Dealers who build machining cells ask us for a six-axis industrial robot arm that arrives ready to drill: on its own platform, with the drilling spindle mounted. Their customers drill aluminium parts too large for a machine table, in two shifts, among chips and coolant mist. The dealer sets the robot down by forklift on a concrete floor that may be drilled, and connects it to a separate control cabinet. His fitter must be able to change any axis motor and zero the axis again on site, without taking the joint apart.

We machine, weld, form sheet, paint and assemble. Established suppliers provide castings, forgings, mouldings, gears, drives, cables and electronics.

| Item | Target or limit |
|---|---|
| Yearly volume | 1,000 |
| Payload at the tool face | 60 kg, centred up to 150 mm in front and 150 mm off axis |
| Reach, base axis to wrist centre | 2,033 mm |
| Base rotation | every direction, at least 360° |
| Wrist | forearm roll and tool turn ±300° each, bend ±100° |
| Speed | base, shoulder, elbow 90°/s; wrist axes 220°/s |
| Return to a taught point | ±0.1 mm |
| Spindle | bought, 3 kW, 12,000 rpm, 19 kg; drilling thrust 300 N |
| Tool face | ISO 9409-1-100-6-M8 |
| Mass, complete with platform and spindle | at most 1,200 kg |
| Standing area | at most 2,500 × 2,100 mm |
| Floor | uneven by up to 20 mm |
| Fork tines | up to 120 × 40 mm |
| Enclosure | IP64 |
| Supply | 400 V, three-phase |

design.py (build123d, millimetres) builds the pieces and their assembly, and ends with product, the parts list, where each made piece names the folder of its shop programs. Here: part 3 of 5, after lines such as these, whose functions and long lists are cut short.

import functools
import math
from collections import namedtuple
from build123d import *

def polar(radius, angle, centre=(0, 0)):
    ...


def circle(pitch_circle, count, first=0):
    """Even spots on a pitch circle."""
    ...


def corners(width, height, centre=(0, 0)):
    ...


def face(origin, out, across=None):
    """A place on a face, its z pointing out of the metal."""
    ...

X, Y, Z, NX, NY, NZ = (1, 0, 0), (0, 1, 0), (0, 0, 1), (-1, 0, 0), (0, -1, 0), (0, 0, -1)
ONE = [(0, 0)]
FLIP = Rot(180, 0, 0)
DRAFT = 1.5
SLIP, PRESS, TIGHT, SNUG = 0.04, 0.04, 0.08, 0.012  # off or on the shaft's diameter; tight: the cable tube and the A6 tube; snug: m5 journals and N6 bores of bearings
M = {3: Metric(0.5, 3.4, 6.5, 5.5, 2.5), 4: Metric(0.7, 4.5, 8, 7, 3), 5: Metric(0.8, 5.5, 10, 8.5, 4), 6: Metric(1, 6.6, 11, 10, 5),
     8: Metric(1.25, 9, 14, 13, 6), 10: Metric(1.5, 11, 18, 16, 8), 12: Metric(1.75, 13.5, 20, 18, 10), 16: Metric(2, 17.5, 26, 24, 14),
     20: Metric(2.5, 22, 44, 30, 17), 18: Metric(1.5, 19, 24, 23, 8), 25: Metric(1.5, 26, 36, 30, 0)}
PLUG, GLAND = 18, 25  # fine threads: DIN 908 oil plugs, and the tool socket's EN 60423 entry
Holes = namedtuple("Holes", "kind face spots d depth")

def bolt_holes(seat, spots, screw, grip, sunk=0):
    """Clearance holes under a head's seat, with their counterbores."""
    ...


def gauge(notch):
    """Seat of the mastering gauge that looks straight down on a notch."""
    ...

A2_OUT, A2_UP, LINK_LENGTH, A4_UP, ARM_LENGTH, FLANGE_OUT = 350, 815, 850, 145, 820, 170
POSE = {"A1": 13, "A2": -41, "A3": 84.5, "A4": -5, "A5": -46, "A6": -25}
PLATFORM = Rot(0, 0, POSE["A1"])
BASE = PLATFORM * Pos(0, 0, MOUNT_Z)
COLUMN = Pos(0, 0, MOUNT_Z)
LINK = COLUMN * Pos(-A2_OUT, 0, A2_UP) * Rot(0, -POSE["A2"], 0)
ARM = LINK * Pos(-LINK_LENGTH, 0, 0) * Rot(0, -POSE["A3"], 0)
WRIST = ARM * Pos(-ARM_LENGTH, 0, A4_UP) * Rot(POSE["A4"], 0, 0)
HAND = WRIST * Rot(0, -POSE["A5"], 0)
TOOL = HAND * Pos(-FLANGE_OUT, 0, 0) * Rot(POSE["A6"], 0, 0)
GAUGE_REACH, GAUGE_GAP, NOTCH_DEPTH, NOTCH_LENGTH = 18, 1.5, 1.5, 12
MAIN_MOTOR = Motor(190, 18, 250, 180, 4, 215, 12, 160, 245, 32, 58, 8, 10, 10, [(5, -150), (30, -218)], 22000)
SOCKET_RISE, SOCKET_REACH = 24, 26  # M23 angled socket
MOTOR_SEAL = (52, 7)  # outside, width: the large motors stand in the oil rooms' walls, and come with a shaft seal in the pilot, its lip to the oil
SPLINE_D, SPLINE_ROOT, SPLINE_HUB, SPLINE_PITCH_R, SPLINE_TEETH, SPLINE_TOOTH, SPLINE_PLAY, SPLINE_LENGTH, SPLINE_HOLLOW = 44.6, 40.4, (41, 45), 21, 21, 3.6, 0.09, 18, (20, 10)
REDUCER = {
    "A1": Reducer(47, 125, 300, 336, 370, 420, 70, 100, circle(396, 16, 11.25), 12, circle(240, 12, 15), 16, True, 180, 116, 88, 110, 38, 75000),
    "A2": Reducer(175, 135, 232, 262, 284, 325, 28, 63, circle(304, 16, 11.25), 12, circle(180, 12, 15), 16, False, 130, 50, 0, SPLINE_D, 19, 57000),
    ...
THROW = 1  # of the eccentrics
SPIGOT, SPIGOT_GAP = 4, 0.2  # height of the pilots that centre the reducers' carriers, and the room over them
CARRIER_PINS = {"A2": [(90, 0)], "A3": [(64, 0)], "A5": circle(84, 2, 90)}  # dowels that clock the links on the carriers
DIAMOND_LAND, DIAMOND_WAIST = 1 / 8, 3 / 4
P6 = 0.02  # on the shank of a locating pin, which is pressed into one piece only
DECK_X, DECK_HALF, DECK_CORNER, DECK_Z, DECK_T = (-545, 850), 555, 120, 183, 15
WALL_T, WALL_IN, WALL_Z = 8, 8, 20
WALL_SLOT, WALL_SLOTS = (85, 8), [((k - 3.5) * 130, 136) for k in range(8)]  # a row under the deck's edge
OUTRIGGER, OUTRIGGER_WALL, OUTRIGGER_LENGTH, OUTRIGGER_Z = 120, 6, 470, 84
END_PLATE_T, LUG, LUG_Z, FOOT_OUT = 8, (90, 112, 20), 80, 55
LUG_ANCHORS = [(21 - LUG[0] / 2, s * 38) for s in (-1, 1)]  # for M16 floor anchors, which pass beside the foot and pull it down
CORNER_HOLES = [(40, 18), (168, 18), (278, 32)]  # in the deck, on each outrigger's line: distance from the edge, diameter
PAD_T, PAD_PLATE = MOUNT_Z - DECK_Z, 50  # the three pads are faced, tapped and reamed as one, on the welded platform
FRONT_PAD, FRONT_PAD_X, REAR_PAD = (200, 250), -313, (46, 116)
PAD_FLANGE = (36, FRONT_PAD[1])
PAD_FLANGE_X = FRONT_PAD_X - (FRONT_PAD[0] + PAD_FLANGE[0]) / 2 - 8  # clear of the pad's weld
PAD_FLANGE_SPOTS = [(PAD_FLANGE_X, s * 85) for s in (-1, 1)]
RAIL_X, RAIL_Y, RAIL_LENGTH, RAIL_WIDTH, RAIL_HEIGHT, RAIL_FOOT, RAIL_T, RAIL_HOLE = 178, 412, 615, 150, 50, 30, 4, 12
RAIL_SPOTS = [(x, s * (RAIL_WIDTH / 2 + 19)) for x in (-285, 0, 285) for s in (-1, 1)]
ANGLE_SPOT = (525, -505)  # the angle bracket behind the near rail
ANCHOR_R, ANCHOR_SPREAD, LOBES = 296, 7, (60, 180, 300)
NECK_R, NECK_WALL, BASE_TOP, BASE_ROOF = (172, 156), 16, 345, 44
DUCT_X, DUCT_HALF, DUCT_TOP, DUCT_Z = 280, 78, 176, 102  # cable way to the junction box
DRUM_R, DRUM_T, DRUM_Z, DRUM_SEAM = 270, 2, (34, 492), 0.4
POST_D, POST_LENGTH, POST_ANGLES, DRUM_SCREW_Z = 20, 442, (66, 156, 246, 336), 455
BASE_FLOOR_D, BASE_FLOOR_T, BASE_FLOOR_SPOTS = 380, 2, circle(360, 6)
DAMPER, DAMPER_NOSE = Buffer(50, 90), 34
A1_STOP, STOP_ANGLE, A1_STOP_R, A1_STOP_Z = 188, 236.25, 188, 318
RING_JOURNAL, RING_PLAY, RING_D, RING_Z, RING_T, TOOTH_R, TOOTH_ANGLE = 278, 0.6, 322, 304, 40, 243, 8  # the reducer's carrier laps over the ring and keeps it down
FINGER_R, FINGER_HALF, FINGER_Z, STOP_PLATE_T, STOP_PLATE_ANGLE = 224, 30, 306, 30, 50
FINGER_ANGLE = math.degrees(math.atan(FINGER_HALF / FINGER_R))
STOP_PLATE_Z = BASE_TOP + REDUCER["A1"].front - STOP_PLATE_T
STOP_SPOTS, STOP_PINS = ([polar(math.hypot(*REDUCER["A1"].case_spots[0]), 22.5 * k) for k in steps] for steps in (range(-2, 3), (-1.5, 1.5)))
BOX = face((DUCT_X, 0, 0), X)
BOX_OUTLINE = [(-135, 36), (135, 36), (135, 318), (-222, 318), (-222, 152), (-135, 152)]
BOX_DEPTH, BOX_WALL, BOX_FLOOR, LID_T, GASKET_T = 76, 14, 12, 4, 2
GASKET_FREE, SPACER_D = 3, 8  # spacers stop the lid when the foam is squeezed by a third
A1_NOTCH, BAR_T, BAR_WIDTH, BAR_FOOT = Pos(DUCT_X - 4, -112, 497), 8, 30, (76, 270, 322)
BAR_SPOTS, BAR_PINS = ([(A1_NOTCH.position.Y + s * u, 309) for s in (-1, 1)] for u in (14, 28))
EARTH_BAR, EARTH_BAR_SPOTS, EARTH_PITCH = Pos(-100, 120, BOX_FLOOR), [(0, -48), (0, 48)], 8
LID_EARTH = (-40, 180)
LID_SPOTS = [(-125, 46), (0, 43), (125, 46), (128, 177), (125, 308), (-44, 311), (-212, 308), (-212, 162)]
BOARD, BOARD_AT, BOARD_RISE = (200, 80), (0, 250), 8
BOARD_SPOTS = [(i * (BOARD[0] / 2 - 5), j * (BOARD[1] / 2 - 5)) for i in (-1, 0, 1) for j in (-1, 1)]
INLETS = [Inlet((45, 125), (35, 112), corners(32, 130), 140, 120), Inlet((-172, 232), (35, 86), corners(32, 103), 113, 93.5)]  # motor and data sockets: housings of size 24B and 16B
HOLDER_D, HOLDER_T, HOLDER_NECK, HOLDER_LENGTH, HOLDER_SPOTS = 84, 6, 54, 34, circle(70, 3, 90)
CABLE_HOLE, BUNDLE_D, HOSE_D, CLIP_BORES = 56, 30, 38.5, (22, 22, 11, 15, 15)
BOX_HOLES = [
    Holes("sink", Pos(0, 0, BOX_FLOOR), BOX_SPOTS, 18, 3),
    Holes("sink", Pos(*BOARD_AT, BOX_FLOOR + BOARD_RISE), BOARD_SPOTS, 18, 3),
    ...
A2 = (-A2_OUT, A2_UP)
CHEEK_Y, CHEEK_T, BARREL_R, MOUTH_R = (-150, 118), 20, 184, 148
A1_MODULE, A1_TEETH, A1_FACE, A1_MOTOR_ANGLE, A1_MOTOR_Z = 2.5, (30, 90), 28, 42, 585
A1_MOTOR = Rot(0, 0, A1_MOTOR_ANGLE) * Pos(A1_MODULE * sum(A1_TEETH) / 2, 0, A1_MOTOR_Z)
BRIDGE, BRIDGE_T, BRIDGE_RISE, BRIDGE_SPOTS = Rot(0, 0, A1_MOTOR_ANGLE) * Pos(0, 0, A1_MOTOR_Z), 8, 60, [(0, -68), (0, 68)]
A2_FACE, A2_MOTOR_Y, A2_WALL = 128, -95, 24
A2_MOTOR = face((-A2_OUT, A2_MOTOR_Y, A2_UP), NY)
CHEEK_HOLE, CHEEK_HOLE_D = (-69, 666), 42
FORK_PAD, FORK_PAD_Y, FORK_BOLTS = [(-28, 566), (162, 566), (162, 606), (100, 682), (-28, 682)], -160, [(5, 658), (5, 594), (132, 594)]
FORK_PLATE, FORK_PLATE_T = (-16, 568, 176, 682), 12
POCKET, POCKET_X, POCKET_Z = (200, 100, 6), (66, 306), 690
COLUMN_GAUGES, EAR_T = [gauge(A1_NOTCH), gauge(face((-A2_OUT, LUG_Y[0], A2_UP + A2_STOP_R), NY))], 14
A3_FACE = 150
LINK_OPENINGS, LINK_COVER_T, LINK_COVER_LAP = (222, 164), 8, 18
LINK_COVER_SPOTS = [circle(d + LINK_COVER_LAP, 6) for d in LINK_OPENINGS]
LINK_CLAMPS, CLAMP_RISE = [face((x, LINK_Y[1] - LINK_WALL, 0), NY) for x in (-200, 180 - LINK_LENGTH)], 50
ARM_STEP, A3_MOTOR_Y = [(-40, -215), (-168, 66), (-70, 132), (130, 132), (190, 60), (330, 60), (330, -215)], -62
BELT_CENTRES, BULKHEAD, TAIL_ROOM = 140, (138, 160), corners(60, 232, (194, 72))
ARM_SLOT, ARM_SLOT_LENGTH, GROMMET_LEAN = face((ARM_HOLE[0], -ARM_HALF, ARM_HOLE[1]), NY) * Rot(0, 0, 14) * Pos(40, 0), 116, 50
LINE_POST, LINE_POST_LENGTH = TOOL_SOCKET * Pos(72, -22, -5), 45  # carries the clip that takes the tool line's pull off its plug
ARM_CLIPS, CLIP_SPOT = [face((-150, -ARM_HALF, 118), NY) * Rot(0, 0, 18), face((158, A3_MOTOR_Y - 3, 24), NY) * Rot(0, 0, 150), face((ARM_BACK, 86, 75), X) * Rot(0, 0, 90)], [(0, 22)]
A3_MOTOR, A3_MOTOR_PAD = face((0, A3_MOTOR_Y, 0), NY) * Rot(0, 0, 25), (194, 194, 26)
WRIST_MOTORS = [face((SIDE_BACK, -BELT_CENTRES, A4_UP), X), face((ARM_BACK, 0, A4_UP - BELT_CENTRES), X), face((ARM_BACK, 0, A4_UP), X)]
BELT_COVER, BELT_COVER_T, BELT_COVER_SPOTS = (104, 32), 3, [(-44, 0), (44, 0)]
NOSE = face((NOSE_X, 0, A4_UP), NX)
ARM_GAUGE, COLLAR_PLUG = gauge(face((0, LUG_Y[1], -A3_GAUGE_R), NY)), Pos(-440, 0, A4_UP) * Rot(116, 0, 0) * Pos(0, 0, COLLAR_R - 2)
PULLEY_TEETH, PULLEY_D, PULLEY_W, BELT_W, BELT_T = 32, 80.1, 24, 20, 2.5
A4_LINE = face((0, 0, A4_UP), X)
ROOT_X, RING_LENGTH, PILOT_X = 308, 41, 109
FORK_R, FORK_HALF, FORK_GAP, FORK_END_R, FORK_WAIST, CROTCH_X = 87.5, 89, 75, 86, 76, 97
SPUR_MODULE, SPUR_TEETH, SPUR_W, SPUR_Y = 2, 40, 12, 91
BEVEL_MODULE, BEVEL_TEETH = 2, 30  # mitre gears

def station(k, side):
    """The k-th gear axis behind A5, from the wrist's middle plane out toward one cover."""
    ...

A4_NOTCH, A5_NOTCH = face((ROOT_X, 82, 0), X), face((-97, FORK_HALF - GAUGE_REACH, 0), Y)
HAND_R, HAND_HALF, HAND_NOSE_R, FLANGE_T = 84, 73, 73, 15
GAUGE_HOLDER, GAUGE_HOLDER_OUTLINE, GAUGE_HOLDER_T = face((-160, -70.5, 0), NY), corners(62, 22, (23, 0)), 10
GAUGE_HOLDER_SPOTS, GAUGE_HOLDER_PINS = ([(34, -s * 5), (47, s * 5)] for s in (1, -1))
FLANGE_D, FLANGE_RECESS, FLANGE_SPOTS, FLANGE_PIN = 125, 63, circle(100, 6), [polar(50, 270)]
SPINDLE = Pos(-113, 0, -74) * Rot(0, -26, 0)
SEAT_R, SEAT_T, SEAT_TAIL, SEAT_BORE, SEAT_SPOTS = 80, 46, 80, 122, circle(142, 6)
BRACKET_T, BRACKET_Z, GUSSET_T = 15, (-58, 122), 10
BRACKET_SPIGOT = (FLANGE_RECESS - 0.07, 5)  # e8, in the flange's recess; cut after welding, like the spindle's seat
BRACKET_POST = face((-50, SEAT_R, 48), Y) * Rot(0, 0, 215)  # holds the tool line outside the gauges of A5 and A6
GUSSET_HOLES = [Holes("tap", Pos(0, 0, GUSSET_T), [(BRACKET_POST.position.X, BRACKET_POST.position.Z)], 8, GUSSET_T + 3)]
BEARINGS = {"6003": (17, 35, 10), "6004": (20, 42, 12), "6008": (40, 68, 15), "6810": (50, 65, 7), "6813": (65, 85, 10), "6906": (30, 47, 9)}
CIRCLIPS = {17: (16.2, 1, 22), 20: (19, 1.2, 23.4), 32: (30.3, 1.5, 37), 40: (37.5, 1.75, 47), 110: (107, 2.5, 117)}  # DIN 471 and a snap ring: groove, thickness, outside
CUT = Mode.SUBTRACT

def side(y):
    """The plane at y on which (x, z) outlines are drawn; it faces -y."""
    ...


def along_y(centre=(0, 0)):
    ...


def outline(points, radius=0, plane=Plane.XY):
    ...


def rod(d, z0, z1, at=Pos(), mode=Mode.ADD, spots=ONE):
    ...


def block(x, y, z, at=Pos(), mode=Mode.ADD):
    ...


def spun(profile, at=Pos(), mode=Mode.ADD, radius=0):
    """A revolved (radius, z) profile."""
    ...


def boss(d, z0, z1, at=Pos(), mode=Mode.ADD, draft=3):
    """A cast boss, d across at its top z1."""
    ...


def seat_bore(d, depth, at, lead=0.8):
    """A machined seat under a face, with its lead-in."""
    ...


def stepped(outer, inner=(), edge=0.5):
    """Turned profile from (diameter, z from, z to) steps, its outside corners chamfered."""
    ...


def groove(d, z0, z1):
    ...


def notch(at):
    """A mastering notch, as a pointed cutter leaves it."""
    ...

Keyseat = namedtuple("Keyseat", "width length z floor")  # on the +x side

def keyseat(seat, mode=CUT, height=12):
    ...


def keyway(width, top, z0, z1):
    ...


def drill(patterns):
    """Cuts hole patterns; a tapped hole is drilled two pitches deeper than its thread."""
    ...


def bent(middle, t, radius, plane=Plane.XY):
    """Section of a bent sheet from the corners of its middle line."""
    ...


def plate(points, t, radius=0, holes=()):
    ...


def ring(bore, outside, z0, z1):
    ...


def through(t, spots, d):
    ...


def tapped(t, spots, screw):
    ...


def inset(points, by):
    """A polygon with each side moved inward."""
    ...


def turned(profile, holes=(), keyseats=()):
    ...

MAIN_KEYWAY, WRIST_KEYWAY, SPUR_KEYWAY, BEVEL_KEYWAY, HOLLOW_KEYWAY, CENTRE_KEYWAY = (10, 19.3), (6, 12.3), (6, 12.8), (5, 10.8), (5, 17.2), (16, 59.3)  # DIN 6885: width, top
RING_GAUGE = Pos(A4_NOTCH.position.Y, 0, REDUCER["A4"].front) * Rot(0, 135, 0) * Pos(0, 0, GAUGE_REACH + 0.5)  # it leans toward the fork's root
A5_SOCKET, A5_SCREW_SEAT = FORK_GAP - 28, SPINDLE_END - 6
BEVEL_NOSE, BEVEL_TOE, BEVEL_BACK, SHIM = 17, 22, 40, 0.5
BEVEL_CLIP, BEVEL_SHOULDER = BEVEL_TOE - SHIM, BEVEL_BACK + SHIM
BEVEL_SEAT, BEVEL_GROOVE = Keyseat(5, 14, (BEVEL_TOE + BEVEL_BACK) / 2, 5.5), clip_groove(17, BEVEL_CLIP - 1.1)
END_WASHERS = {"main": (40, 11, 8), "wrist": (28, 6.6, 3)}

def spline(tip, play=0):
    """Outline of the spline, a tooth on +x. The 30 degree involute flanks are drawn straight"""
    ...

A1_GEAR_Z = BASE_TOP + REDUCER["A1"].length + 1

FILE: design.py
# ================================================================ Plate, sheet and tube
def make_stop_ring(bore=RING_JOURNAL + RING_PLAY):
    """The tooth's flanks are radial where the dampers meet them, and further out lie flat on the finger's sides."""
    flank = [Vector(r, -FINGER_HALF).rotate(Axis.Z, TOOTH_ANGLE + FINGER_ANGLE) for r in (FINGER_R, TOOTH_R)]
    with BuildPart() as part:
        with BuildSketch() as sketch:
            Circle(RING_D / 2)
            add(outline([(0, 0), *[(p.X, s * p.Y) for s in (-1, 1) for p in flank[::-s]]]))
            fillet(sketch.vertices().group_by(Axis.X)[0] + sketch.vertices().group_by(Axis.X)[-1], 2)
            Circle(bore / 2, mode=CUT)
        extrude(amount=RING_T)
    return part.part


def make_stop_plate():
    """It lies under the A1 reducer's flange, on five of its screws; two dowels take the blow."""
    with BuildPart() as part:
        with BuildSketch() as sketch:
            Circle(TOOTH_R + 2)
            Circle(REDUCER["A1"].pilot / 2 + 1.5, mode=CUT)
            add(outline([(0, 0), polar(2 * TOOTH_R, -STOP_PLATE_ANGLE), polar(2 * TOOTH_R, STOP_PLATE_ANGLE)]), mode=Mode.INTERSECT)
            fillet(sketch.vertices(), 5)
        extrude(amount=STOP_PLATE_T)
        drill(STOP_PLATE_HOLES)
    return part.part


STOP_PLATE_HOLES = [through(STOP_PLATE_T, STOP_SPOTS, M[12].clear), Holes("ream", Pos(0, 0, STOP_PLATE_T), STOP_PINS, 12, 22)]  # blind, so that the dowels stay in


def make_stop_finger():
    """It stands on edge along the radius, and widens inward under the plate; drawn as (radius, z)."""
    knee = RING_Z + RING_T + 5
    return plate([(FINGER_R, FINGER_Z), (TOOTH_R, FINGER_Z), (TOOTH_R, STOP_PLATE_Z), (FINGER_R - 10, STOP_PLATE_Z), (FINGER_R, knee)], 2 * FINGER_HALF)


def gauge_bar_blank():
    (_, x, top), (width, low, high) = A1_NOTCH.position, BAR_FOOT
    half = [(width / 2, low), (width / 2, high), (BAR_WIDTH / 2, high + 30), (BAR_WIDTH / 2, top)]
    return plate([(x + s * u, z) for s in (1, -1) for u, z in half[::s]], BAR_T, 3)


def make_gauge_bar():
    with BuildPart() as part:
        add(gauge_bar_blank())
        notch(BAR_NOTCH)
        drill(BAR_HOLES)
    return part.part

BAR_HOLES, BAR_NOTCH = [through(BAR_T, BAR_SPOTS, M[6].clear), Holes("ream", Pos(0, 0, BAR_T), BAR_PINS, 5, BAR_T + 2)], Pos(0, 0, BAR_T) * BOX.inverse() * A1_NOTCH


def make_gauge_holder():
    return plate(GAUGE_HOLDER_OUTLINE, GAUGE_HOLDER_T, 4, GAUGE_HOLDER_HOLES)


GAUGE_HOLDER_HOLES = [tapped(GAUGE_HOLDER_T, ONE, 8), through(GAUGE_HOLDER_T, GAUGE_HOLDER_SPOTS, M[4].clear), Holes("ream", Pos(0, 0, GAUGE_HOLDER_T), GAUGE_HOLDER_PINS, 5, GAUGE_HOLDER_T + 2)]


def make_end_washer(kind):
    outside, bore, t = END_WASHERS[kind]
    return ring(bore, outside, 0, t)


def deck_outline(less=0):
    (x0, x1), h, c = DECK_X, DECK_HALF, DECK_CORNER
    return inset([(x0, c - h), (x0 + c, -h), (x1 - c, -h), (x1, c - h), (x1, h - c), (x1 - c, h), (x0 + c, h), (x0, h - c)], less)


DECK_MIDDLE = sum(DECK_X) / 2
WALL_HEIGHT = DECK_Z - DECK_T - WALL_Z
SIDE_WALL = [(x - DECK_MIDDLE, y) for x, y in deck_outline(WALL_IN + WALL_T / 2)[:4]]
CROSS_WALL = round(-2 * SIDE_WALL[0][1] - WALL_T * math.sin(math.radians(45)), 1)  # it butts against the inner edges of the side walls' ends
DECK_RIB = 2 * (DECK_HALF - WALL_IN - WALL_T)
CORNER_HALF, CORNER_DEPTH = 78.2, 85  # plates behind the wall carry the outriggers' flanges into the long and end walls
DECK_HOLES = [tapped(DECK_T, [(RAIL_X + x, s * RAIL_Y + y) for x, y in RAIL_SPOTS for s in (-1, 1)] + [ANGLE_SPOT, *PAD_FLANGE_SPOTS], 10)]
RAIL = [(s * (RAIL_WIDTH / 2 + out), z) for s, way in ((-1, 1), (1, -1)) for out, z in [(RAIL_FOOT + 4, RAIL_T / 2), (0, RAIL_T / 2), (0, RAIL_HEIGHT - RAIL_T / 2)][::way]]
PAD_ANCHORS = [(x - ANCHOR_R, y) for x, y in (polar(ANCHOR_R, s * ANCHOR_SPREAD) for s in (-1, 1))]
FRONT_PAD_HOLES = [Holes("tap", Pos(0, 0, PAD_T), PAD_ANCHORS, 20, 36)]
REAR_PAD_HOLES = [*FRONT_PAD_HOLES, Holes("ream", Pos(0, 0, PAD_T), ONE, 16, 25)]
LUG_HOLES = [tapped(LUG[2], [(FOOT_OUT - LUG[0] / 2, 0)], 20), through(LUG[2], LUG_ANCHORS, M[16].clear)]


def deck_corners(less=0):
    """The middles of the four cut corners, x pointing out."""
    rim = deck_outline(less)
    return [Pos((a[0] + b[0]) / 2, (a[1] + b[1]) / 2) * Rot(0, 0, turn) for a, b, turn in zip(rim[::2], rim[1::2], (225, 315, 45, 135))]


def make_deck():
    return plate(deck_outline(), DECK_T, 10, DECK_HOLES + [Holes("drill", at * Pos(-back, 0, DECK_T), ONE, d, DECK_T + 1) for at in deck_corners() for back, d in CORNER_HOLES])


def make_side_wall():
    with BuildPart() as part:
        extrude(bent(SIDE_WALL, WALL_T, 1.5 * WALL_T), WALL_HEIGHT)
        with BuildSketch(side(0)):
            with Locations(WALL_SLOTS):
                SlotOverall(*WALL_SLOT)
        extrude(amount=DECK_HALF, mode=CUT)
    return part.part


def make_cross_wall():
    return plate(corners(CROSS_WALL, WALL_HEIGHT), WALL_T)


def make_deck_rib():
    return plate(corners(DECK_RIB, WALL_HEIGHT), WALL_T)


def make_corner_plate():
    wide = CORNER_HALF + CORNER_DEPTH
    return plate([(0, -CORNER_HALF), (0, CORNER_HALF), (-CORNER_DEPTH, wide), (-CORNER_DEPTH, -wide)], WALL_T, 13)


def box_tube(width, height, wall, length):
    with BuildPart() as part:
        with BuildSketch():
            RectangleRounded(width, height, 2 * wall)
            RectangleRounded(width - 2 * wall, height - 2 * wall, wall, mode=CUT)
        extrude(amount=length)
    return part.part


def make_outrigger():
    return box_tube(OUTRIGGER, OUTRIGGER, OUTRIGGER_WALL, OUTRIGGER_LENGTH)


def make_outrigger_cap():
    return plate(corners(OUTRIGGER - 4, OUTRIGGER - 4), END_PLATE_T, 10, [through(END_PLATE_T, [(0, -42)], 8)])  # vent


def make_foot_lug():
    return plate(corners(*LUG[:2]), LUG[2], 4, LUG_HOLES)


def make_front_pad():
    return plate(corners(*FRONT_PAD, (-FRONT_PAD_X - ANCHOR_R, 0)), PAD_T, 6, FRONT_PAD_HOLES)


def make_pad_flange():
    return plate(corners(*PAD_FLANGE, (PAD_FLANGE_X, 0)), RAIL_T, 4, [through(RAIL_T, PAD_FLANGE_SPOTS, RAIL_HOLE)])


def make_rear_pad():
    return plate(corners(*REAR_PAD), PAD_T, 6, REAR_PAD_HOLES)


def make_fork_rail():
    with BuildPart() as part:
        extrude(bent(RAIL, RAIL_T, RAIL_T, Plane.YZ), RAIL_LENGTH / 2, both=True)
        drill([through(RAIL_T, RAIL_SPOTS, RAIL_HOLE)])
    return part.part


def make_base_floor():
    """The small hole in its middle lets condensed water out."""
    with BuildPart() as part:
        add(ring(3, BASE_FLOOR_D, 0, BASE_FLOOR_T))
        drill([through(BASE_FLOOR_T, BASE_FLOOR_SPOTS, M[5].clear)])
    return part.part


DRUM_HOLES = [face((*polar(DRUM_R, a), DRUM_SCREW_Z), (*polar(1, a), 0), Z) for a in (POST_ANGLES[0], POST_ANGLES[3])]
DRUM_NOTCH = (DUCT_HALF + 7, DUCT_TOP + 4)


def make_drum_half(notched):
    with BuildPart() as part:
        add(ring(2 * (DRUM_R - DRUM_T), 2 * DRUM_R, *DRUM_Z))
        split(bisect_by=Plane.YZ.offset(DRUM_SEAM))
        drill([Holes("drill", at * Pos(0, 0, 1), ONE, 7, 5) for at in DRUM_HOLES])
        if notched:
            half = math.degrees(math.asin(DRUM_NOTCH[0] / DRUM_R))
            extrude(outline([(0, 0), polar(2 * DRUM_R, -half), polar(2 * DRUM_R, half)]), DRUM_NOTCH[1], mode=CUT)
    return part.part


@functools.cache
def box_form():
    with BuildPart() as part:
        extrude(outline(BOX_OUTLINE, 10, Plane.XY.offset(BOX_DEPTH + 2)), -BOX_DEPTH - 4, taper=DRAFT)
    return part.part


@functools.cache
def box_room():
    with BuildPart() as part:
        extrude(outline(inset(BOX_OUTLINE, BOX_WALL), 16, Plane.XY.offset(BOX_DEPTH + 3)), BOX_FLOOR + 2 - BOX_DEPTH - 3, taper=DRAFT)
        fillet(part.faces().sort_by(Axis.Z)[0].edges(), 4)
        for x, y in BOARD_SPOTS:
            boss(9, BOX_FLOOR, BOX_FLOOR + BOARD_RISE + 2, Pos(*BOARD_AT) * Pos(x, y), CUT, 10)
    return part.part


def make_junction_box():
    with BuildPart() as part:
        add(box_form())
        add(box_room(), mode=CUT)
        block((-300, 300), (0, 400), (0, BOX_DEPTH), mode=Mode.INTERSECT)
        rod(CABLE_HOLE, 0, BOX_FLOOR + 2, Pos(0, DUCT_Z), CUT)
        with BuildSketch(Plane(EARTH_BAR)):
            SlotCenterPoint((0, 0), EARTH_BAR_SPOTS[1], 20)
        extrude(amount=3, mode=CUT)
        drill(BOX_HOLES)
    return part.part


def make_box_lid():
    with BuildPart() as part:
        add(plate(BOX_OUTLINE, LID_T, 10, [through(LID_T, LID_SPOTS, 5.5)]))
        for inlet in INLETS:
            extrude(outline(corners(*inlet.cut, inlet.at), 3), LID_T, mode=CUT)
        drill(LID_HOLES)
    return part.part


LID_HOLES = [tapped(LID_T, [(i.at[0] + u, i.at[1] + v) for i in INLETS for u, v in i.spots], 4), tapped(LID_T, [LID_EARTH], 5)]


def make_box_gasket():
    with BuildPart() as part:
        add(plate(BOX_OUTLINE, GASKET_FREE, 10, [through(GASKET_FREE, LID_SPOTS, SPACER_D)]))
        extrude(outline(inset(BOX_OUTLINE, BOX_WALL), 16), GASKET_FREE, mode=CUT)
    return part.part


HOLDER_HOLES = [tapped(BRIDGE_T, HOLDER_SPOTS, 5)]


def make_cable_bridge():
    return plate(corners(96, 162), BRIDGE_T, 36, [through(BRIDGE_T, BRIDGE_SPOTS, 9), through(BRIDGE_T, ONE, CABLE_HOLE), *HOLDER_HOLES])


def make_belt_cover():
    return plate(corners(*BELT_COVER), BELT_COVER_T, 10, [through(BELT_COVER_T, BELT_COVER_SPOTS, M[4].clear)])


def link_cover_holes(k):
    return [through(LINK_COVER_T, LINK_COVER_SPOTS[k], M[6].clear), *HOLDER_HOLES]


def make_link_cover(k):
    with BuildPart() as part:
        add(ring(CABLE_HOLE, LINK_OPENINGS[k] + 2 * LINK_COVER_LAP + 4, 0, LINK_COVER_T))
        drill(link_cover_holes(k))
    return part.part


def make_fork_pocket():
    return box_tube(*POCKET, POCKET_X[1] - POCKET_X[0])


def make_pocket_plate():
    x0, z0, x1, z1 = FORK_PLATE
    return plate([(x0, z0), (x1, z0), (x1, z1), (x0, z1)], FORK_PLATE_T, 8, [through(FORK_PLATE_T, FORK_BOLTS, M[16].clear)])


def make_pocket_gusset():
    return plate([(0, 0), (0, -70), (20, -88), (84, -88), (96, 0)], FORK_PLATE_T)


def make_bracket_plate():
    d, height = BRACKET_SPIGOT
    with BuildPart() as part:
        add(plate(BRACKET_OUTLINE, BRACKET_T, 6, BRACKET_HOLES))
        spun([(0, -height), (d / 2 - 0.8, -height), (d / 2, 0.8 - height), (d / 2, 0), (0, 0)])
    return part.part


BRACKET_OUTLINE = corners(2 * SEAT_R, BRACKET_Z[1] - BRACKET_Z[0], (0, sum(BRACKET_Z) / 2))
BRACKET_HOLES = [through(BRACKET_T, FLANGE_SPOTS, 9), Holes("ream", Pos(0, 0, BRACKET_T), FLANGE_PIN, 8, BRACKET_T + 2)]


def make_bracket_gusset():
    on_seat = [(SPINDLE * Pos(x, 0, z)).position for x, z in ((SEAT_TAIL, 0), (SEAT_TAIL, SEAT_T), (-8, SEAT_T))]
    return plate([(-BRACKET_T, BRACKET_Z[1] - 6), (-BRACKET_T, BRACKET_Z[0] + 12), *[(p.X, p.Z) for p in on_seat], (-BRACKET_T - 14, BRACKET_Z[1] - 2)], GUSSET_T, 0, GUSSET_HOLES)


SEAT_HOLES = [Holes("tap", FLIP, SEAT_SPOTS, 6, 16)]
SEAT_NOTCHES, SEAT_NOTCH_WIDTH = [(25, 0, 16), (50, SEAT_T - 12, SEAT_T)], 16  # a straight driver's way to the lower and the side flange screws: y, z from, z to


def make_spindle_seat():
    with BuildPart() as part:
        with BuildSketch():
            Circle(SEAT_R)
            split(bisect_by=Plane.YZ, keep=Keep.BOTTOM)
            Rectangle(SEAT_TAIL, 2 * SEAT_R, align=(Align.MIN, Align.CENTER))
        extrude(amount=SEAT_T)
        seat_bore(SEAT_BORE, SEAT_T, FLIP)
        for y, *heights in SEAT_NOTCHES:
            for s in (-1, 1):
                block((0, 100), (s * y - SEAT_NOTCH_WIDTH / 2, s * y + SEAT_NOTCH_WIDTH / 2), heights, mode=CUT)
        drill(SEAT_HOLES)
    return part.part


def resolver_nets(k):
    """Pins of an axis's socket on the board: four twisted pairs and the screen's drain wire."""
    return f"EXC{k}", "GND", f"SIN{k}P", f"SIN{k}N", f"COS{k}P", f"COS{k}N", f"TEMP{k}", "GND", "SCREEN"


def make_resolver_board():
    return plate(corners(*BOARD), 1.6, 0, [through(1.6, BOARD_SPOTS, 3.2)])


# ================================================================ Bought parts
def hexagon(across_flats, z0, z1, mode=Mode.ADD):
    extrude(outline(circle(across_flats / math.cos(math.pi / 6), 6), 0, Plane.XY.offset(z0)), z1 - z0, mode=mode)


def shank(d, length):
    lead = min(0.6, 0.12 * d)
    return [(0, -length), (d / 2 - lead, -length), (d / 2, lead - length), (d / 2, 0)]


@functools.cache
def make_cap_screw(d, length):
    r = M[d].head / 2
    with BuildPart() as part:
        spun([*shank(d, length), (r, 0), (r, 0.9 * d), (r - 0.09 * d, d), (0, d)])
        hexagon(M[d].key, 0.45 * d, d, CUT)
    return part.part


@functools.cache
def make_button_screw(d, length):
    r, h = {5: (4.75, 2.75), 6: (5.25, 3.3)}[d]
    with BuildPart() as part:
        spun([*shank(d, length), (r, 0), (r, 0.15 * h), (0.9 * r, 0.4 * h), (0.5 * r, h), (0, h)])
        hexagon(d - 2, 0.4 * h, h, CUT)
    return part.part


@functools.cache
def make_hex_bolt(d, length):
    flats, height = {8: (13, 5.3), 10: (16, 6.4), 16: (24, 10), 20: (30, 12.5)}[d]
    with BuildPart() as part:
        spun([*shank(d, length), (0, 0)])
        hexagon(flats, 0, height)
    return part.part


EARTH_SCREWS = {5: (8, 10, 0.6), 8: (16, 15, 0.8)}  # length, and the DIN 6798 washer's diameter and thickness


def make_earth_screw(d):
    """Its captive serrated washer, pressed flat, lies on the cable lug at z = 0."""
    length, outside, t = EARTH_SCREWS[d]
    with BuildPart() as part:
        add(Pos(0, 0, t) * make_cap_screw(d, length))
        rod(outside, 0, t)
    return part.part


def make_nut(d):
    flats, height = {8: (13, 6.8), 20: (30, 18)}[d]
    with BuildPart() as part:
        hexagon(flats, 0, height)
        rod(d, 0, height, mode=CUT)
    return part.part


def make_dowel(d, length):
    """An m6 pin, drawn at its nominal size"""
    return turned(stepped([(d, 0, length)], edge=0.8))


def make_pull_dowel(d, length, screw):
    """ISO 8735, m6: a puller screws into its top."""
    with BuildPart() as part:
        spun(stepped([(d + SNUG, 0, length)], edge=0.8))
        drill([Holes("tap", Pos(0, 0, length), ONE, screw, d)])
    return part.part


def make_locating_dowel(d, length, screw=0):
    """Its upper half is pressed in, and may have a thread for a puller; its lower half is ground to slip in."""
    with BuildPart() as part:
        spun(stepped([(d + P6, 0, length)], edge=0.8))
        add(ring(d - SLIP, 2 * d, 0, length / 2), mode=CUT)
        if screw:
            drill([Holes("tap", Pos(0, 0, length), ONE, screw, d)])
    return part.part


def make_diamond_dowel(d, length, screw=0):
    """Its lower half bears on two narrow lands: it locates along y, and gives along x."""
    with BuildPart() as part:
        add(make_locating_dowel(d, length, screw))
        for s in (-1, 1):
            land, waist = (s * share * d / 2 for share in (DIAMOND_LAND, DIAMOND_WAIST))
            extrude(outline([(land, -d / 2), (waist, 0), (land, d / 2), (s * d, d / 2), (s * d, -d / 2)]), length / 2, mode=CUT)
    return part.part


def make_diamond_pin():
    """Its upper half bears across x only, so the pitch of the two base pins needn't be exact."""
    with BuildPart() as part:
        spun(stepped([(16 + PRESS, 0, 25), (16 - 0.02, 25, 50)], edge=0.8))
        for s in (-1, 1):
            extrude(outline([(-12, 0), (0, s * 6), (12, 0), (12, s * 10), (-12, s * 10)], 0, Plane.XY.offset(25)), 25, mode=CUT)
    return part.part


def make_spacer(length, screw):
    """Hexagon spacer with an M8 stud below and a thread above."""
    with BuildPart() as part:
        spun([*shank(8, 9), (0, 0)])
        hexagon(17, 0, length)
        drill([Holes("tap", Pos(0, 0, length), ONE, screw, 2 * screw)])
    return part.part


def make_angle_bracket():
    with BuildPart() as part:
        extrude(bent([(-18, 2), (22, 2), (22, 60)], 4, 4, Plane.YZ), 35, both=True)
        drill([through(4, ONE, M[10].clear)])
    return part.part


def make_earth_bar():
    """Ten screw terminals along y, open toward +x; their clamping screws are left off"""
    with BuildPart() as part:
        add(plate(corners(10, 108), 10, 0, [through(10, EARTH_BAR_SPOTS, M[4].clear)]))
        drill([Holes("drill", face((5, 0, 6), X), [((k - 4.5) * EARTH_PITCH, 0) for k in range(10)], 5, 9)])
    return part.part


def make_oil_plug():
    with BuildPart() as part:
        spun([*shank(PLUG, 12), (M[PLUG].head / 2, 0), (M[PLUG].head / 2, 4), (0, 4)])
        hexagon(M[PLUG].key, -3.5, 4, CUT)
    return part.part


def make_gauge_cartridge():
    tip = GAUGE_GAP - GAUGE_REACH
    with BuildPart() as part:
        spun([(0, tip), (1.5, tip + 2.6), (1.5, -8), *shank(8, 8)[1:], (5.5, 0), (5.5, 9), (7, 9), (7, 23), (6, 24), (0, 24)])
        hexagon(13, 0, 7)
    return part.part


def make_capped_plug():
    with BuildPart() as part:
        spun([*shank(8, 8), (7, 0), (7, 10), (9, 10), (9, 24), (8, 25), (0, 25)])
        hexagon(17, 0, 7)
    return part.part


def make_buffer(size):
    return turned([*shank(10, 14), (size.d / 2, 0), (size.d / 2, size.h - 5), (size.d / 2 - 4, size.h), (0, size.h)])


def make_crush_damper():
    """A steel tube that folds inward under a domed nose; drawn solid"""
    with BuildPart() as part:
        with Locations((0, 0, DAMPER.h - DAMPER_NOSE)):
            Sphere(DAMPER_NOSE)
        rod(DAMPER.d, 0, DAMPER.h, mode=Mode.INTERSECT)
        spun([*shank(10, 14), (DAMPER.d / 2, 0), (DAMPER.d / 2, DAMPER.h - DAMPER_NOSE), (0, DAMPER.h - DAMPER_NOSE)])
    return part.part


def make_wrist_buffer():
    return turned([*shank(5, 6), (7, 0), (7, 4), (0, 4)])


def make_belt_plug():
    return turned([(0, -3), (17, -3), (17, -10), (20, -10), (20, 0), (26, 0), (24, 3), (0, 4)])


def make_grommet(hole):
    r = hole / 2
    return turned([(r - 1.5, -10), (r, -10), (r, 0), (r + 4, 0), (r + 4, 1.5), (r + 0.5, 1.5), (r - 1.5, -0.5)])


GROMMET_WAY = Pos(0, 0, -2) * Rot(0, GROMMET_LEAN, 0)


def make_arm_grommet():
    """It fills the arm's slot, and closes round the bundle that leaves at a slant."""
    with BuildPart() as part:
        for lap, amount in ((12, 3), (0, -7)):
            with BuildSketch():
                SlotOverall(ARM_SLOT_LENGTH + lap, CABLE_HOLE + lap)
            extrude(amount=amount)
        rod(CLIP_BORES[0], -50, 50, GROMMET_WAY, CUT)
    return part.part


def make_levelling_foot():
    return turned([(0, 0), (40, 0), (40, 7), (20, 32), (15, 34), (15, 46), (10, 46), (10, 170), (0, 170)])


@functools.cache
def make_bearing_ring(name, outer):
    bore, outside, width = BEARINGS[name]
    race = bore + 0.32 * (outside - bore)
    return ring(race + 0.06, outside, 0, width) if outer else ring(bore, race, 0, width)


def make_shaft_seal(bore, outside, width):
    """Drawn as fitted: the lip and the rim are bought with their own interference"""
    r, big, t = bore / 2 + 0.02, outside / 2, min(2, width / 4)
    return turned([(r, 0), (r + t, 0), (r + t, width - t), (big - t, width - t), (big - t, 0), (big, 0), (big, width), (r + 1.5 * t, width), (r, width - t)])


def make_circlip(inside, t, outside):
    """A ring of the mean width, without its lugs"""
    with BuildPart() as part:
        add(ring(inside, outside, 0, t))
        block((-outside, 0), (-1.5, 1.5), (0, t), mode=CUT)
    return part.part


def make_key(width, height, length):
    with BuildPart() as part:
        keyseat(Keyseat(width, length, 0, 0), Mode.ADD, height)
    return part.part


def in_seat(seat):
    return Pos(seat.floor, 0, seat.z)


def make_holder(bore):
    r, neck = bore / 2, HOLDER_NECK / 2
    return turned([(r + 3, 0), (HOLDER_D / 2, 0), (HOLDER_D / 2, HOLDER_T), (neck, HOLDER_T), (neck, HOLDER_LENGTH), (r + 3, HOLDER_LENGTH), (r, HOLDER_LENGTH - 6), (r, 6)], [through(HOLDER_T, HOLDER_SPOTS, 5.5)])


def make_clip(bore):
    """Cushioned clip; the cable runs along x, and the foot lies on z = 0."""
    axis = face((0, 0, bore / 2 + 3), X)
    with BuildPart() as part:
        rod(bore + 5, -8, 8, axis)
        block((-8, 8), (0, 30), (0, 3))
        rod(bore, -8, 8, axis, CUT)
        drill([through(3, CLIP_SPOT, M[6].clear)])
    return part.part


def make_conduit_clamp():
    """Hinged, rubber-lined pipe clamp on a long nut; the conduit runs along x, and the nut stands on z = 0."""
    axis = face((0, 0, CLAMP_RISE), X)
    with BuildPart() as part:
        hexagon(17, 0, CLAMP_RISE - HOSE_D / 2 - 1)
        rod(HOSE_D + 10, -11, 11, axis)
        rod(HOSE_D, -11, 11, axis, CUT)
        drill([Holes("tap", FLIP, ONE, 8, 16)])
    return part.part


def make_belt():
    """Its back only, without the teeth"""
    with BuildPart() as part:
        with BuildSketch():
            SlotCenterPoint((BELT_CENTRES / 2, 0), (0, 0), PULLEY_D + 2 * BELT_T)
            SlotCenterPoint((BELT_CENTRES / 2, 0), (0, 0), PULLEY_D + 0.06, mode=CUT)
        extrude(amount=BELT_W)
    return part.part


def motor_layout(m):
    """z of the front bearing, winding, brake, rear bearing and resolver"""
    return [(-b * m.length, -a * m.length) for a, b in ((0.02, 0.08), (0.12, 0.56), (0.6, 0.72), (0.76, 0.82), (0.86, 0.94))]


def motor_journal(m):
    return m.shaft + 8 - 0.06


def make_motor_housing(m):
    cap, screws = -0.82 * m.length, circle(m.circle, 4, 45)
    with BuildPart() as part:
        block((-m.square / 2, m.square / 2), (-m.square / 2, m.square / 2), (-m.flange, 0))
        rod(m.corner, -m.flange, 0, mode=Mode.INTERSECT)
        spun(stepped([(m.pilot - SLIP, -1, m.spigot)]))
        for size, z0, z1, corner in ((m.body, -0.55 * m.length, -m.flange, 0.1), (m.body + 6, -0.68 * m.length, -0.55 * m.length, 0.12), (m.body, cap, -0.68 * m.length, 0.2), (0.86 * m.body, 5 - m.length, cap, 0.26)):
            with BuildSketch(Plane.XY.offset(z0)) as section:
                Rectangle(size, size)
                chamfer(section.vertices(), corner * size)
            extrude(amount=z1 - z0)
        chamfer(part.faces().sort_by(Axis.Z)[0].edges(), 4)
        boss(0.4 * m.body, 5 - m.length, -m.length, draft=30)
        rod(M[m.screw].head + 12, -m.length, -m.flange, mode=CUT, spots=screws)
        for x, z in m.sockets:
            block((x - 15, x + 15), (0.25 * m.body, m.body / 2 + 4), (z - 15, z + 15))
        front, _, brake, rear, resolver = motor_layout(m)
        spun([(0, resolver[0] - 4), (0.24 * m.body, resolver[0] - 4), (0.24 * m.body, rear[1]), (0.42 * m.body, rear[1]), (0.42 * m.body, front[0]), (0.24 * m.body, front[0]),
              (0.24 * m.body, front[1]), (m.shaft / 2 + 4.2, front[1]), (m.shaft / 2 + 4.2, m.spigot), (0, m.spigot)], mode=CUT)
        if m == MAIN_MOTOR:
            rod(MOTOR_SEAL[0], m.spigot - MOTOR_SEAL[1], m.spigot, mode=CUT)
        drill([Holes("drill", Pos(), screws, M[m.screw].clear, m.flange)])
    return part.part


def make_motor_rotor(m):
    _, winding, brake, _, resolver = motor_layout(m)
    journal = motor_journal(m)
    with BuildPart() as part:
        spun(stepped([(journal, resolver[0], brake[0] + 4), (0.4 * m.body - 1, brake[0] + 4, brake[1]), (journal, brake[1], winding[0] + 8), (0.5 * m.body - 1.5, winding[0] + 8, winding[1] - 8),
                      (journal, winding[1] - 8, m.shoulder), (m.shaft - 0.02, m.shoulder, m.reach)]))
        keyseat(Keyseat(m.key - 0.04, m.reach - m.shoulder - 5, (m.reach + m.shoulder) / 2, m.shaft / 2 - 3), Mode.ADD, 5.5)
        drill([Holes("tap", Pos(0, 0, m.reach), ONE, m.end_screw, 2.5 * m.end_screw)])
    return part.part


def make_motor_stator(m):
    return ring(0.5 * m.body, 0.84 * m.body, *motor_layout(m)[1])


def make_motor_brake(m):
    return ring(0.4 * m.body, 0.84 * m.body, *motor_layout(m)[2])


def make_motor_bearing(m):
    return ring(m.shaft + 8, 0.48 * m.body, *motor_layout(m)[0])


def make_motor_seal(m):
    return make_shaft_seal(motor_journal(m), *MOTOR_SEAL)


def make_motor_resolver(m):
    return ring(m.shaft + 9, 0.48 * m.body, *motor_layout(m)[4])


@functools.cache
def make_motor_socket():
    """It stands on z = 0, its mouth toward +x."""
    with BuildPart() as part:
        block((-14, 14), (-14, 14), (0, 4))
        rod(23, 4, SOCKET_RISE)
        spun([(0, -15), (9, -15), (13, -11), (13, SOCKET_REACH), (0, SOCKET_REACH)], face((0, 0, SOCKET_RISE), X, Z))
    return part.part


def socket_places(m, turn):
    """Power and resolver socket; turn 0 points them along the motor's +x, 90 toward its rear."""
    return [face((x, m.body / 2 + 4, z), Y) * Rot(0, 0, turn) for x, z in m.sockets]


def layer(r, a, b):
    return -round(b * r.length), -round(a * r.length)


def reducer_hub(r):
    """Outside of the input shaft's bearings and eccentrics."""
    return r.shaft + 2 * round(0.05 * r.carrier)


def make_reducer_case(r, pins):
    steps = [(r.pilot - SLIP, -r.length, -r.back), (r.flange - SLIP, -r.back, -r.front), (r.pilot - SLIP, -r.front, -3)]
    with BuildPart() as part:
        spun(stepped([s for s in steps if s[1] < s[2]], [(r.race, -r.length, -3)] if r.stub else [(0, -r.length, 1.5 - r.length), (r.race, 1.5 - r.length, -3)]))
        drill(bolt_holes(Pos(0, 0, -r.front), r.case_spots, r.case_screw, r.back - r.front - 2))
        drill([Holes("ream", Pos(0, 0, -r.front), pins, 12, r.back - r.front)])
        if r.flange == r.pilot:
            drill([Holes("sink", Pos(0, 0, -10), r.case_spots, M[r.case_screw].sink, 8)])
    return part.part


def make_reducer_carrier(r, pins):
    """Two flanges joined by the sleeved output pins that pass through the discs."""
    with BuildPart() as part:
        rod(r.carrier, *layer(r, 0, 0.36))
        rod(r.carrier, 2 - r.length, layer(r, 0.7, 1)[1])
        rod(1.6 * r.out_screw, *layer(r, 0.36, 0.7), spots=r.out_spots)
        rod(reducer_hub(r), -r.length, 0 if r.bore or not r.stub else layer(r, 0.12, 1)[1], mode=CUT)
        if r.recess:
            seat_bore(r.recess, SPIGOT + SPIGOT_GAP, Pos())
        drill([Holes("ream", Pos(), pins, 8, 10)])
        if r.through:
            drill(bolt_holes(Pos(0, 0, r.out_screw + 2 - r.length) * FLIP, r.out_spots, r.out_screw, r.length, r.out_screw + 2))
        else:
            drill([Holes("tap", Pos(), r.out_spots, r.out_screw, 2 * r.out_screw)])
    return part.part


def make_reducer_disc(r, throw):
    """The two cycloid discs roll in the case half a turn apart; their lobes are left off"""
    back, front = layer(r, 0.36, 0.7)
    with BuildPart() as part:
        rod(r.race - 0.2 - 2 * abs(throw), (back + front) / 2, front if throw > 0 else back, Pos(throw, 0))
        rod(reducer_hub(r) + 0.1, back, front, mode=CUT)
        rod(1.6 * r.out_screw + 2, -r.length, 0, mode=CUT, spots=r.out_spots)
    return part.part


def make_reducer_bearing(r):
    return ring(r.carrier + 0.06, r.race, *layer(r, 0.18, 0.35))


def make_reducer_seal(r):
    return ring(r.carrier + 0.06, r.race, layer(r, 0, 0.15)[0], -3)


def make_reducer_rear_seal(r):
    return ring(r.carrier + 0.06, r.race, 2 - r.length, 7 - r.length)


def make_reducer_input_seal(r):
    return ring(r.shaft + 0.06, reducer_hub(r), 0, 4)


def make_reducer_input_bearing(r):
    return ring(r.shaft + 0.06, reducer_hub(r) - 0.04, *layer(r, 0.22, 0.36))

def make_reducer_input(r):
    steps = [(r.shaft, -r.length - 1 if r.stub else 2 - r.length, layer(r, 0, 0.7)[0] + 0.1), (reducer_hub(r) - 0.2, layer(r, 0, 0.7)[0] + 0.1, layer(r, 0, 0.36)[0] - 0.1), (r.shaft, layer(r, 0, 0.36)[0] - 0.1, layer(r, 0, 0.16)[0])]
    tip = -r.length - r.stub_length
    seat = {17: BEVEL_SHOULDER - BEVEL_NOSE, SPLINE_D: SPLINE_LENGTH}.get(r.stub, r.stub_length - 1)
    hub = {110: A1_FACE - 2, 17: BEVEL_SHOULDER - BEVEL_CLIP}.get(r.stub, seat - 6)
    with BuildPart() as part:
        if r.stub:
            steps[:1] = [(r.stub - 0.02, tip, tip + seat), (r.shaft, tip + seat, steps[0][2])]
        spun(stepped(steps, [(r.bore, steps[0][1], steps[-1][2])]))
        if r.stub == 17:
            keyseat(BEVEL_SEAT._replace(z=tip + BEVEL_SEAT.z - BEVEL_NOSE))
        elif r.stub == SPLINE_D:
            with BuildSketch(Plane.XY.offset(tip)):
                Circle(SPLINE_D)
                add(outline(spline(SPLINE_HUB[1])), mode=CUT)
            extrude(amount=seat, mode=CUT)
            rod(SPLINE_HOLLOW[0], tip, tip + SPLINE_HOLLOW[1], mode=CUT)
        elif r.stub:
            width, top = {110: CENTRE_KEYWAY, 45: (8, 26)}[r.stub]
            keyseat(Keyseat(width - 0.04, hub - 3, tip + seat - hub / 2, r.stub / 2 - 2), Mode.ADD, top + 1.7 - r.stub / 2)
        else:
            rod(20, A5_SOCKET - FORK_GAP, 0, mode=CUT)
            keyway(*SPUR_KEYWAY, A5_SOCKET - FORK_GAP, 0)
            rod(5, -r.length, 0, mode=CUT)
        if r.stub in CIRCLIPS:
            d, t, _ = CIRCLIPS[r.stub]
            groove(d, tip + seat - hub - t - 0.1, tip + seat - hub)
    return part.part


def make_inlet(inlet):
    """Heavy-duty bulkhead socket; its flange lies on z = 0."""
    with BuildPart() as part:
        add(plate(corners(43.4, inlet.flange), 4, 4, [through(4, inlet.spots, 4.5)]))
        extrude(outline(corners(43, inlet.hood), 5), 28)
        extrude(outline(corners(inlet.cut[0] - 1, inlet.cut[1] - 2), 3), -6)
    return part.part


HOOD_GLANDS = [Pos(0, 0, 96), face((0, -69, 48), NY)]  # where the motor and the data cable leave


def make_hood(inlet, gland):
    """Heavy-duty hood with its locking bow."""
    with BuildPart() as part:
        extrude(outline(corners(43, inlet.hood), 6), 72)
        fillet(part.faces().sort_by(Axis.Z)[-1].edges(), 5)
        rod(32, -26, 0, gland)
        extrude(bent([(inlet.hood / 2 + y, z) for y, z in ((-1, 4), (30, 4), (30, 62), (-1, 62))], 5, 3, Plane.YZ), 8, both=True)
    return part.part


def make_tool_socket():
    with BuildPart() as part:
        spun([*shank(GLAND, 16), (GLAND / 2, 6), (10, 6), (10, 22), (0, 22)])
        hexagon(M[GLAND].head, 0, 6)
    return part.part


# The spindle's flange bears on z = 0; the drill points to -z.
def make_spindle_body():
    with BuildPart() as part:
        spun(stepped([(72, -252, -216), (96, -216, -190), (112, -190, -44), (110, -44, 0), (SEAT_BORE - 0.1, 0, 76), (110, 76, 140), (106, 140, 214), (70, 214, 236)], [(40, -252, -180), (60, -180, 120), (0, 120, 236)], 2))
        block((-104, -84), (20, 90), (-30, -10))
        block((-90, -40), (20, 52), (-62, -50))
        block((-104, -84), (20, 52), (-62, -30))
        block((-22, 26), (30, 76), (-268, -214))
        rod(18, 236, 268, Pos(16, 0))
        rod(7, -184, -66, mode=CUT, spots=circle(114, 12, 15))
    return part.part


def make_spindle_jacket():
    with BuildPart() as part:
        spun(stepped([(121, 76, 84), (116, 84, 88), (121, 88, 138)], [(110, 76, 138)], 1))
        rod(6, 88, 138, mode=CUT, spots=circle(123, 16))
    return part.part


def make_spindle_flange():
    return turned(stepped([(138, -44, -26), (2 * SEAT_R - 2, -26, 0)], [(110, -44, 0)], 1), bolt_holes(Pos(0, 0, -18) * FLIP, SEAT_SPOTS, 6, 18, 30))


def make_spindle_rotor():
    return turned([(0, -327), (3, -325), (3, -289), (8, -289), (12, -279), (12, -250), (19.97, -250), (19.97, -179.9), (29.5, -179.9), (29.5, 119.9), (0, 119.9)])


def make_spindle_guard():
    """The fixed sleeve round the chuck."""
    return turned([(4, -294), (10, -294), (16, -280), (16, -256), (24, -256), (24, -252), (13.5, -252), (13.5, -280), (9, -291), (4, -291)])


def make_spindle_sensor():
    with BuildPart() as part:
        extrude(outline(corners(66, 52, (14, -62)), 14, Plane.XY.offset(-256)), 38)
        fillet(part.faces().sort_by(Axis.Z)[0].edges(), 6)
    return part.part


# ================================================================ Assembly
BODIES, COUNT = {"base": []}, {}


def fit(name, body, shape, *places):
    """Copies of a piece at their places, entered in the body (or one body for each copy) that carries them."""
    for k in range(len(places)):
        COUNT[name] = COUNT.get(name, 0) + 1
        BODIES.setdefault(body if isinstance(body, str) else body[k], []).append(f"{name}-{COUNT[name]}")
    return [place * shape for place in places]


def on(seats, spots, lift=0):
    return [seat * Pos(x, y, lift) for seat in (seats if isinstance(seats, list) else [seats]) for x, y in spots]


def diamond(seat, spot, length, mate=(0, 0)):
    """Place of a diamond dowel whose relieved half stands out of the seat, and gives toward its mate."""
    return seat * Pos(*spot, length / 2) * Rot(0, 0, math.degrees(math.atan2(spot[1] - mate[1], spot[0] - mate[0]))) * FLIP


def up(z):
    return Pos(0, 0, z)


STANDARD = {}


def screws(name, body, d, length, places, standard="ISO4762", grade=""):
    STANDARD[name] = {"bought": f"{standard} M{d}x{length} {grade}".strip(), "finish": "blackened steel" if standard == "ISO4762" else "zinc steel"}
    return fit(name, body, {"ISO4762": make_cap_screw, "ISO7380": make_button_screw, "ISO4017": make_hex_bolt}[standard](d, length), *places)


def each(items, times):
    return [item for item in items for _ in range(times)]


if __name__ == "__main__":
    R = REDUCER
    middle = PLATFORM * Pos(DECK_MIDDLE, 0, WALL_Z)
    wings = [PLATFORM * at for at in deck_corners(WALL_IN)]
    tips = [w * Pos(OUTRIGGER_LENGTH + END_PLATE_T, 0) for w in wings]
    rails = [PLATFORM * Pos(RAIL_X, s * RAIL_Y, DECK_Z) for s in (-1, 1)]
    pads = [PLATFORM * Rot(0, 0, a) * Pos(ANCHOR_R, 0, DECK_Z) for a in LOBES]
    drum_screws = [BASE * Rot(0, 0, a) * at for a in (0, 180) for at in DRUM_HOLES]
    box = BASE * BOX
    lid = box * up(BOX_DEPTH + GASKET_T + LID_T)
    ports = on(lid, [inlet.at for inlet in INLETS])
    hoods = on(ports, ONE, 28)
    line_posts = [TOOL * BRACKET_POST, ARM * LINE_POST * Rot(0, 0, 180)]
    clips = [*[ARM * at for at in ARM_CLIPS], *on(line_posts, [(0, -CLIP_SPOT[0][1])], LINE_POST_LENGTH)]
    angle = PLATFORM * Pos(*ANGLE_SPOT, DECK_Z)
    stop_ring, stop_lug = BASE * Rot(0, 0, STOP_ANGLE) * up(RING_Z), COLUMN * Rot(0, 0, STOP_ANGLE - 180)
    stop_screws = on(stop_lug * up(STOP_PLATE_Z) * FLIP, STOP_SPOTS)
    stop_pins = on(stop_lug, STOP_PINS, STOP_PLATE_Z + STOP_PLATE_T)
    a1_spots = [(x, y) for x, y in R["A1"].case_spots if all(math.dist((x, -y), (at.position.X, at.position.Y)) > 1 for at in stop_screws)]
    bridge = COLUMN * BRIDGE * up(BRIDGE_RISE)
    cheek_grommet = COLUMN * along_y(CHEEK_HOLE) * up(CHEEK_Y[0]) * FLIP
    gauge_bar, gauge_holder = box * up(-BAR_T), HAND * GAUGE_HOLDER
    gauges = [*[COLUMN * at for at in COLUMN_GAUGES], ARM * ARM_GAUGE, ARM * NOSE * RING_GAUGE, WRIST * gauge(A5_NOTCH), gauge_holder * up(GAUGE_HOLDER_T)]
    earth_bar, lid_earth = box * EARTH_BAR, lid * Pos(*LID_EARTH, -LID_T) * FLIP
    board = box * Pos(*BOARD_AT, BOX_FLOOR + BOARD_RISE)
    line = ARM * A4_LINE
    core = WRIST * face((0, 0, 0), X, Y)  # along A4, from the wrist centre to the rear
    flange = TOOL * face((0, 0, 0), NX, NY)
    spindle = TOOL * SPINDLE
    # Reducers: place, then the bodies of case, carrier and input.
    GEAR = {"A1": (COLUMN * up(BASE_TOP) * FLIP, "column", "base", "A1 input"),
            "A2": (COLUMN * along_y(A2) * up(A2_FACE), "column", "link arm", "A2 rotor"),
            "A3": (ARM * along_y() * up(A3_FACE), "arm", "link arm", "A3 rotor"),
            "A4": (ARM * NOSE * up(R["A4"].front), "arm", "wrist", "A4 tube"),
            "A5": (HAND * station(0, 1) * up(FORK_GAP), "hand", "wrist", "A5 input"),
            "A6": (HAND * face((FLANGE_T - FLANGE_OUT, 0, 0), NX), "hand", "flange", "A6 input")}
    case = {a: g[0] for a, g in GEAR.items()}
    case_pins = {"A1": [tuple((case["A1"].inverse() * at).position)[:2] for at in stop_pins]}
    carrier = {"A1": BASE * up(BASE_TOP) * FLIP, "A2": LINK * along_y() * up(A2_FACE), "A3": LINK * along_y((-LINK_LENGTH, 0)) * up(A3_FACE),
               "A4": core * up(ROOT_X) * FLIP, "A5": WRIST * station(0, 1) * up(FORK_GAP), "A6": flange * up(-FLANGE_T)}
    centre_gear = COLUMN * Rot(0, 0, A1_MOTOR_ANGLE) * up(A1_GEAR_Z)
    pitch = 360 / BEVEL_TEETH
    hand_pinion = HAND * face((0, 0, 0), NX) * Rot(0, 0, pitch / 2 + POSE["A5"])
    inputs = {**case, "A1": COLUMN * Rot(0, 0, A1_MOTOR_ANGLE) * up(BASE_TOP) * FLIP, "A5": carrier["A5"] * Rot(0, 0, 180 / SPUR_TEETH), "A6": hand_pinion * up(FLANGE_OUT - FLANGE_T)}

    def reducer(axis, part):
        r, (_, case_body, carrier_body, input_body) = R[axis], GEAR[axis]
        shift = lambda a, b: up(layer(r, b, 1)[1] - layer(r, a, 1)[1])
        make, body, places = {
            "case": (lambda r: make_reducer_case(r, case_pins.get(axis, ())), case_body, [case[axis]]),
            "seal": (make_reducer_seal, case_body, [case[axis]]),
            "rear seal": (make_reducer_rear_seal, case_body, [case[axis]]),
            "input seal": (make_reducer_input_seal, carrier_body, [carrier[axis] * up(z) for z in (layer(r, 0, 0.21)[0], 2 - r.length)]),
            "main bearing": (make_reducer_bearing, case_body, [case[axis], case[axis] * shift(0.18, 0.73)]),
            "carrier": (lambda r: make_reducer_carrier(r, CARRIER_PINS.get(axis, ())), carrier_body, [carrier[axis]]),
            "front disc": (lambda r: make_reducer_disc(r, THROW), carrier_body, [carrier[axis]]),
            "rear disc": (lambda r: make_reducer_disc(r, -THROW), carrier_body, [carrier[axis]]),
            "input bearing": (make_reducer_input_bearing, "A6 input bearings" if axis == "A6" else carrier_body, [carrier[axis], carrier[axis] * shift(0.22, 0.7)]),
            "eccentric shaft": (make_reducer_input, input_body, [inputs[axis]])}[part]
        return fit(f"{axis} reducer {part}", body, make(r), *places)

    # Motors: places of the housings and rotors, their bodies, and the way their sockets are turned.
    main = [COLUMN * A1_MOTOR * FLIP * Rot(0, 0, -90), COLUMN * A2_MOTOR * FLIP * Rot(0, 0, 180), ARM * A3_MOTOR * FLIP]
    main_rotors = [COLUMN * A1_MOTOR * FLIP * Rot(0, 0, 180 / A1_TEETH[0]), COLUMN * along_y(A2) * up(A2_MOTOR_Y), ARM * along_y() * up(A3_MOTOR_Y)]
    small = [ARM * at * FLIP * Rot(0, 0, turn) for at, turn in zip(WRIST_MOTORS, (0, 90, 180))]
    a6_shaft = core * Rot(0, 0, pitch / 2)
    a5_shaft = core * Rot(0, 0, pitch / 2)
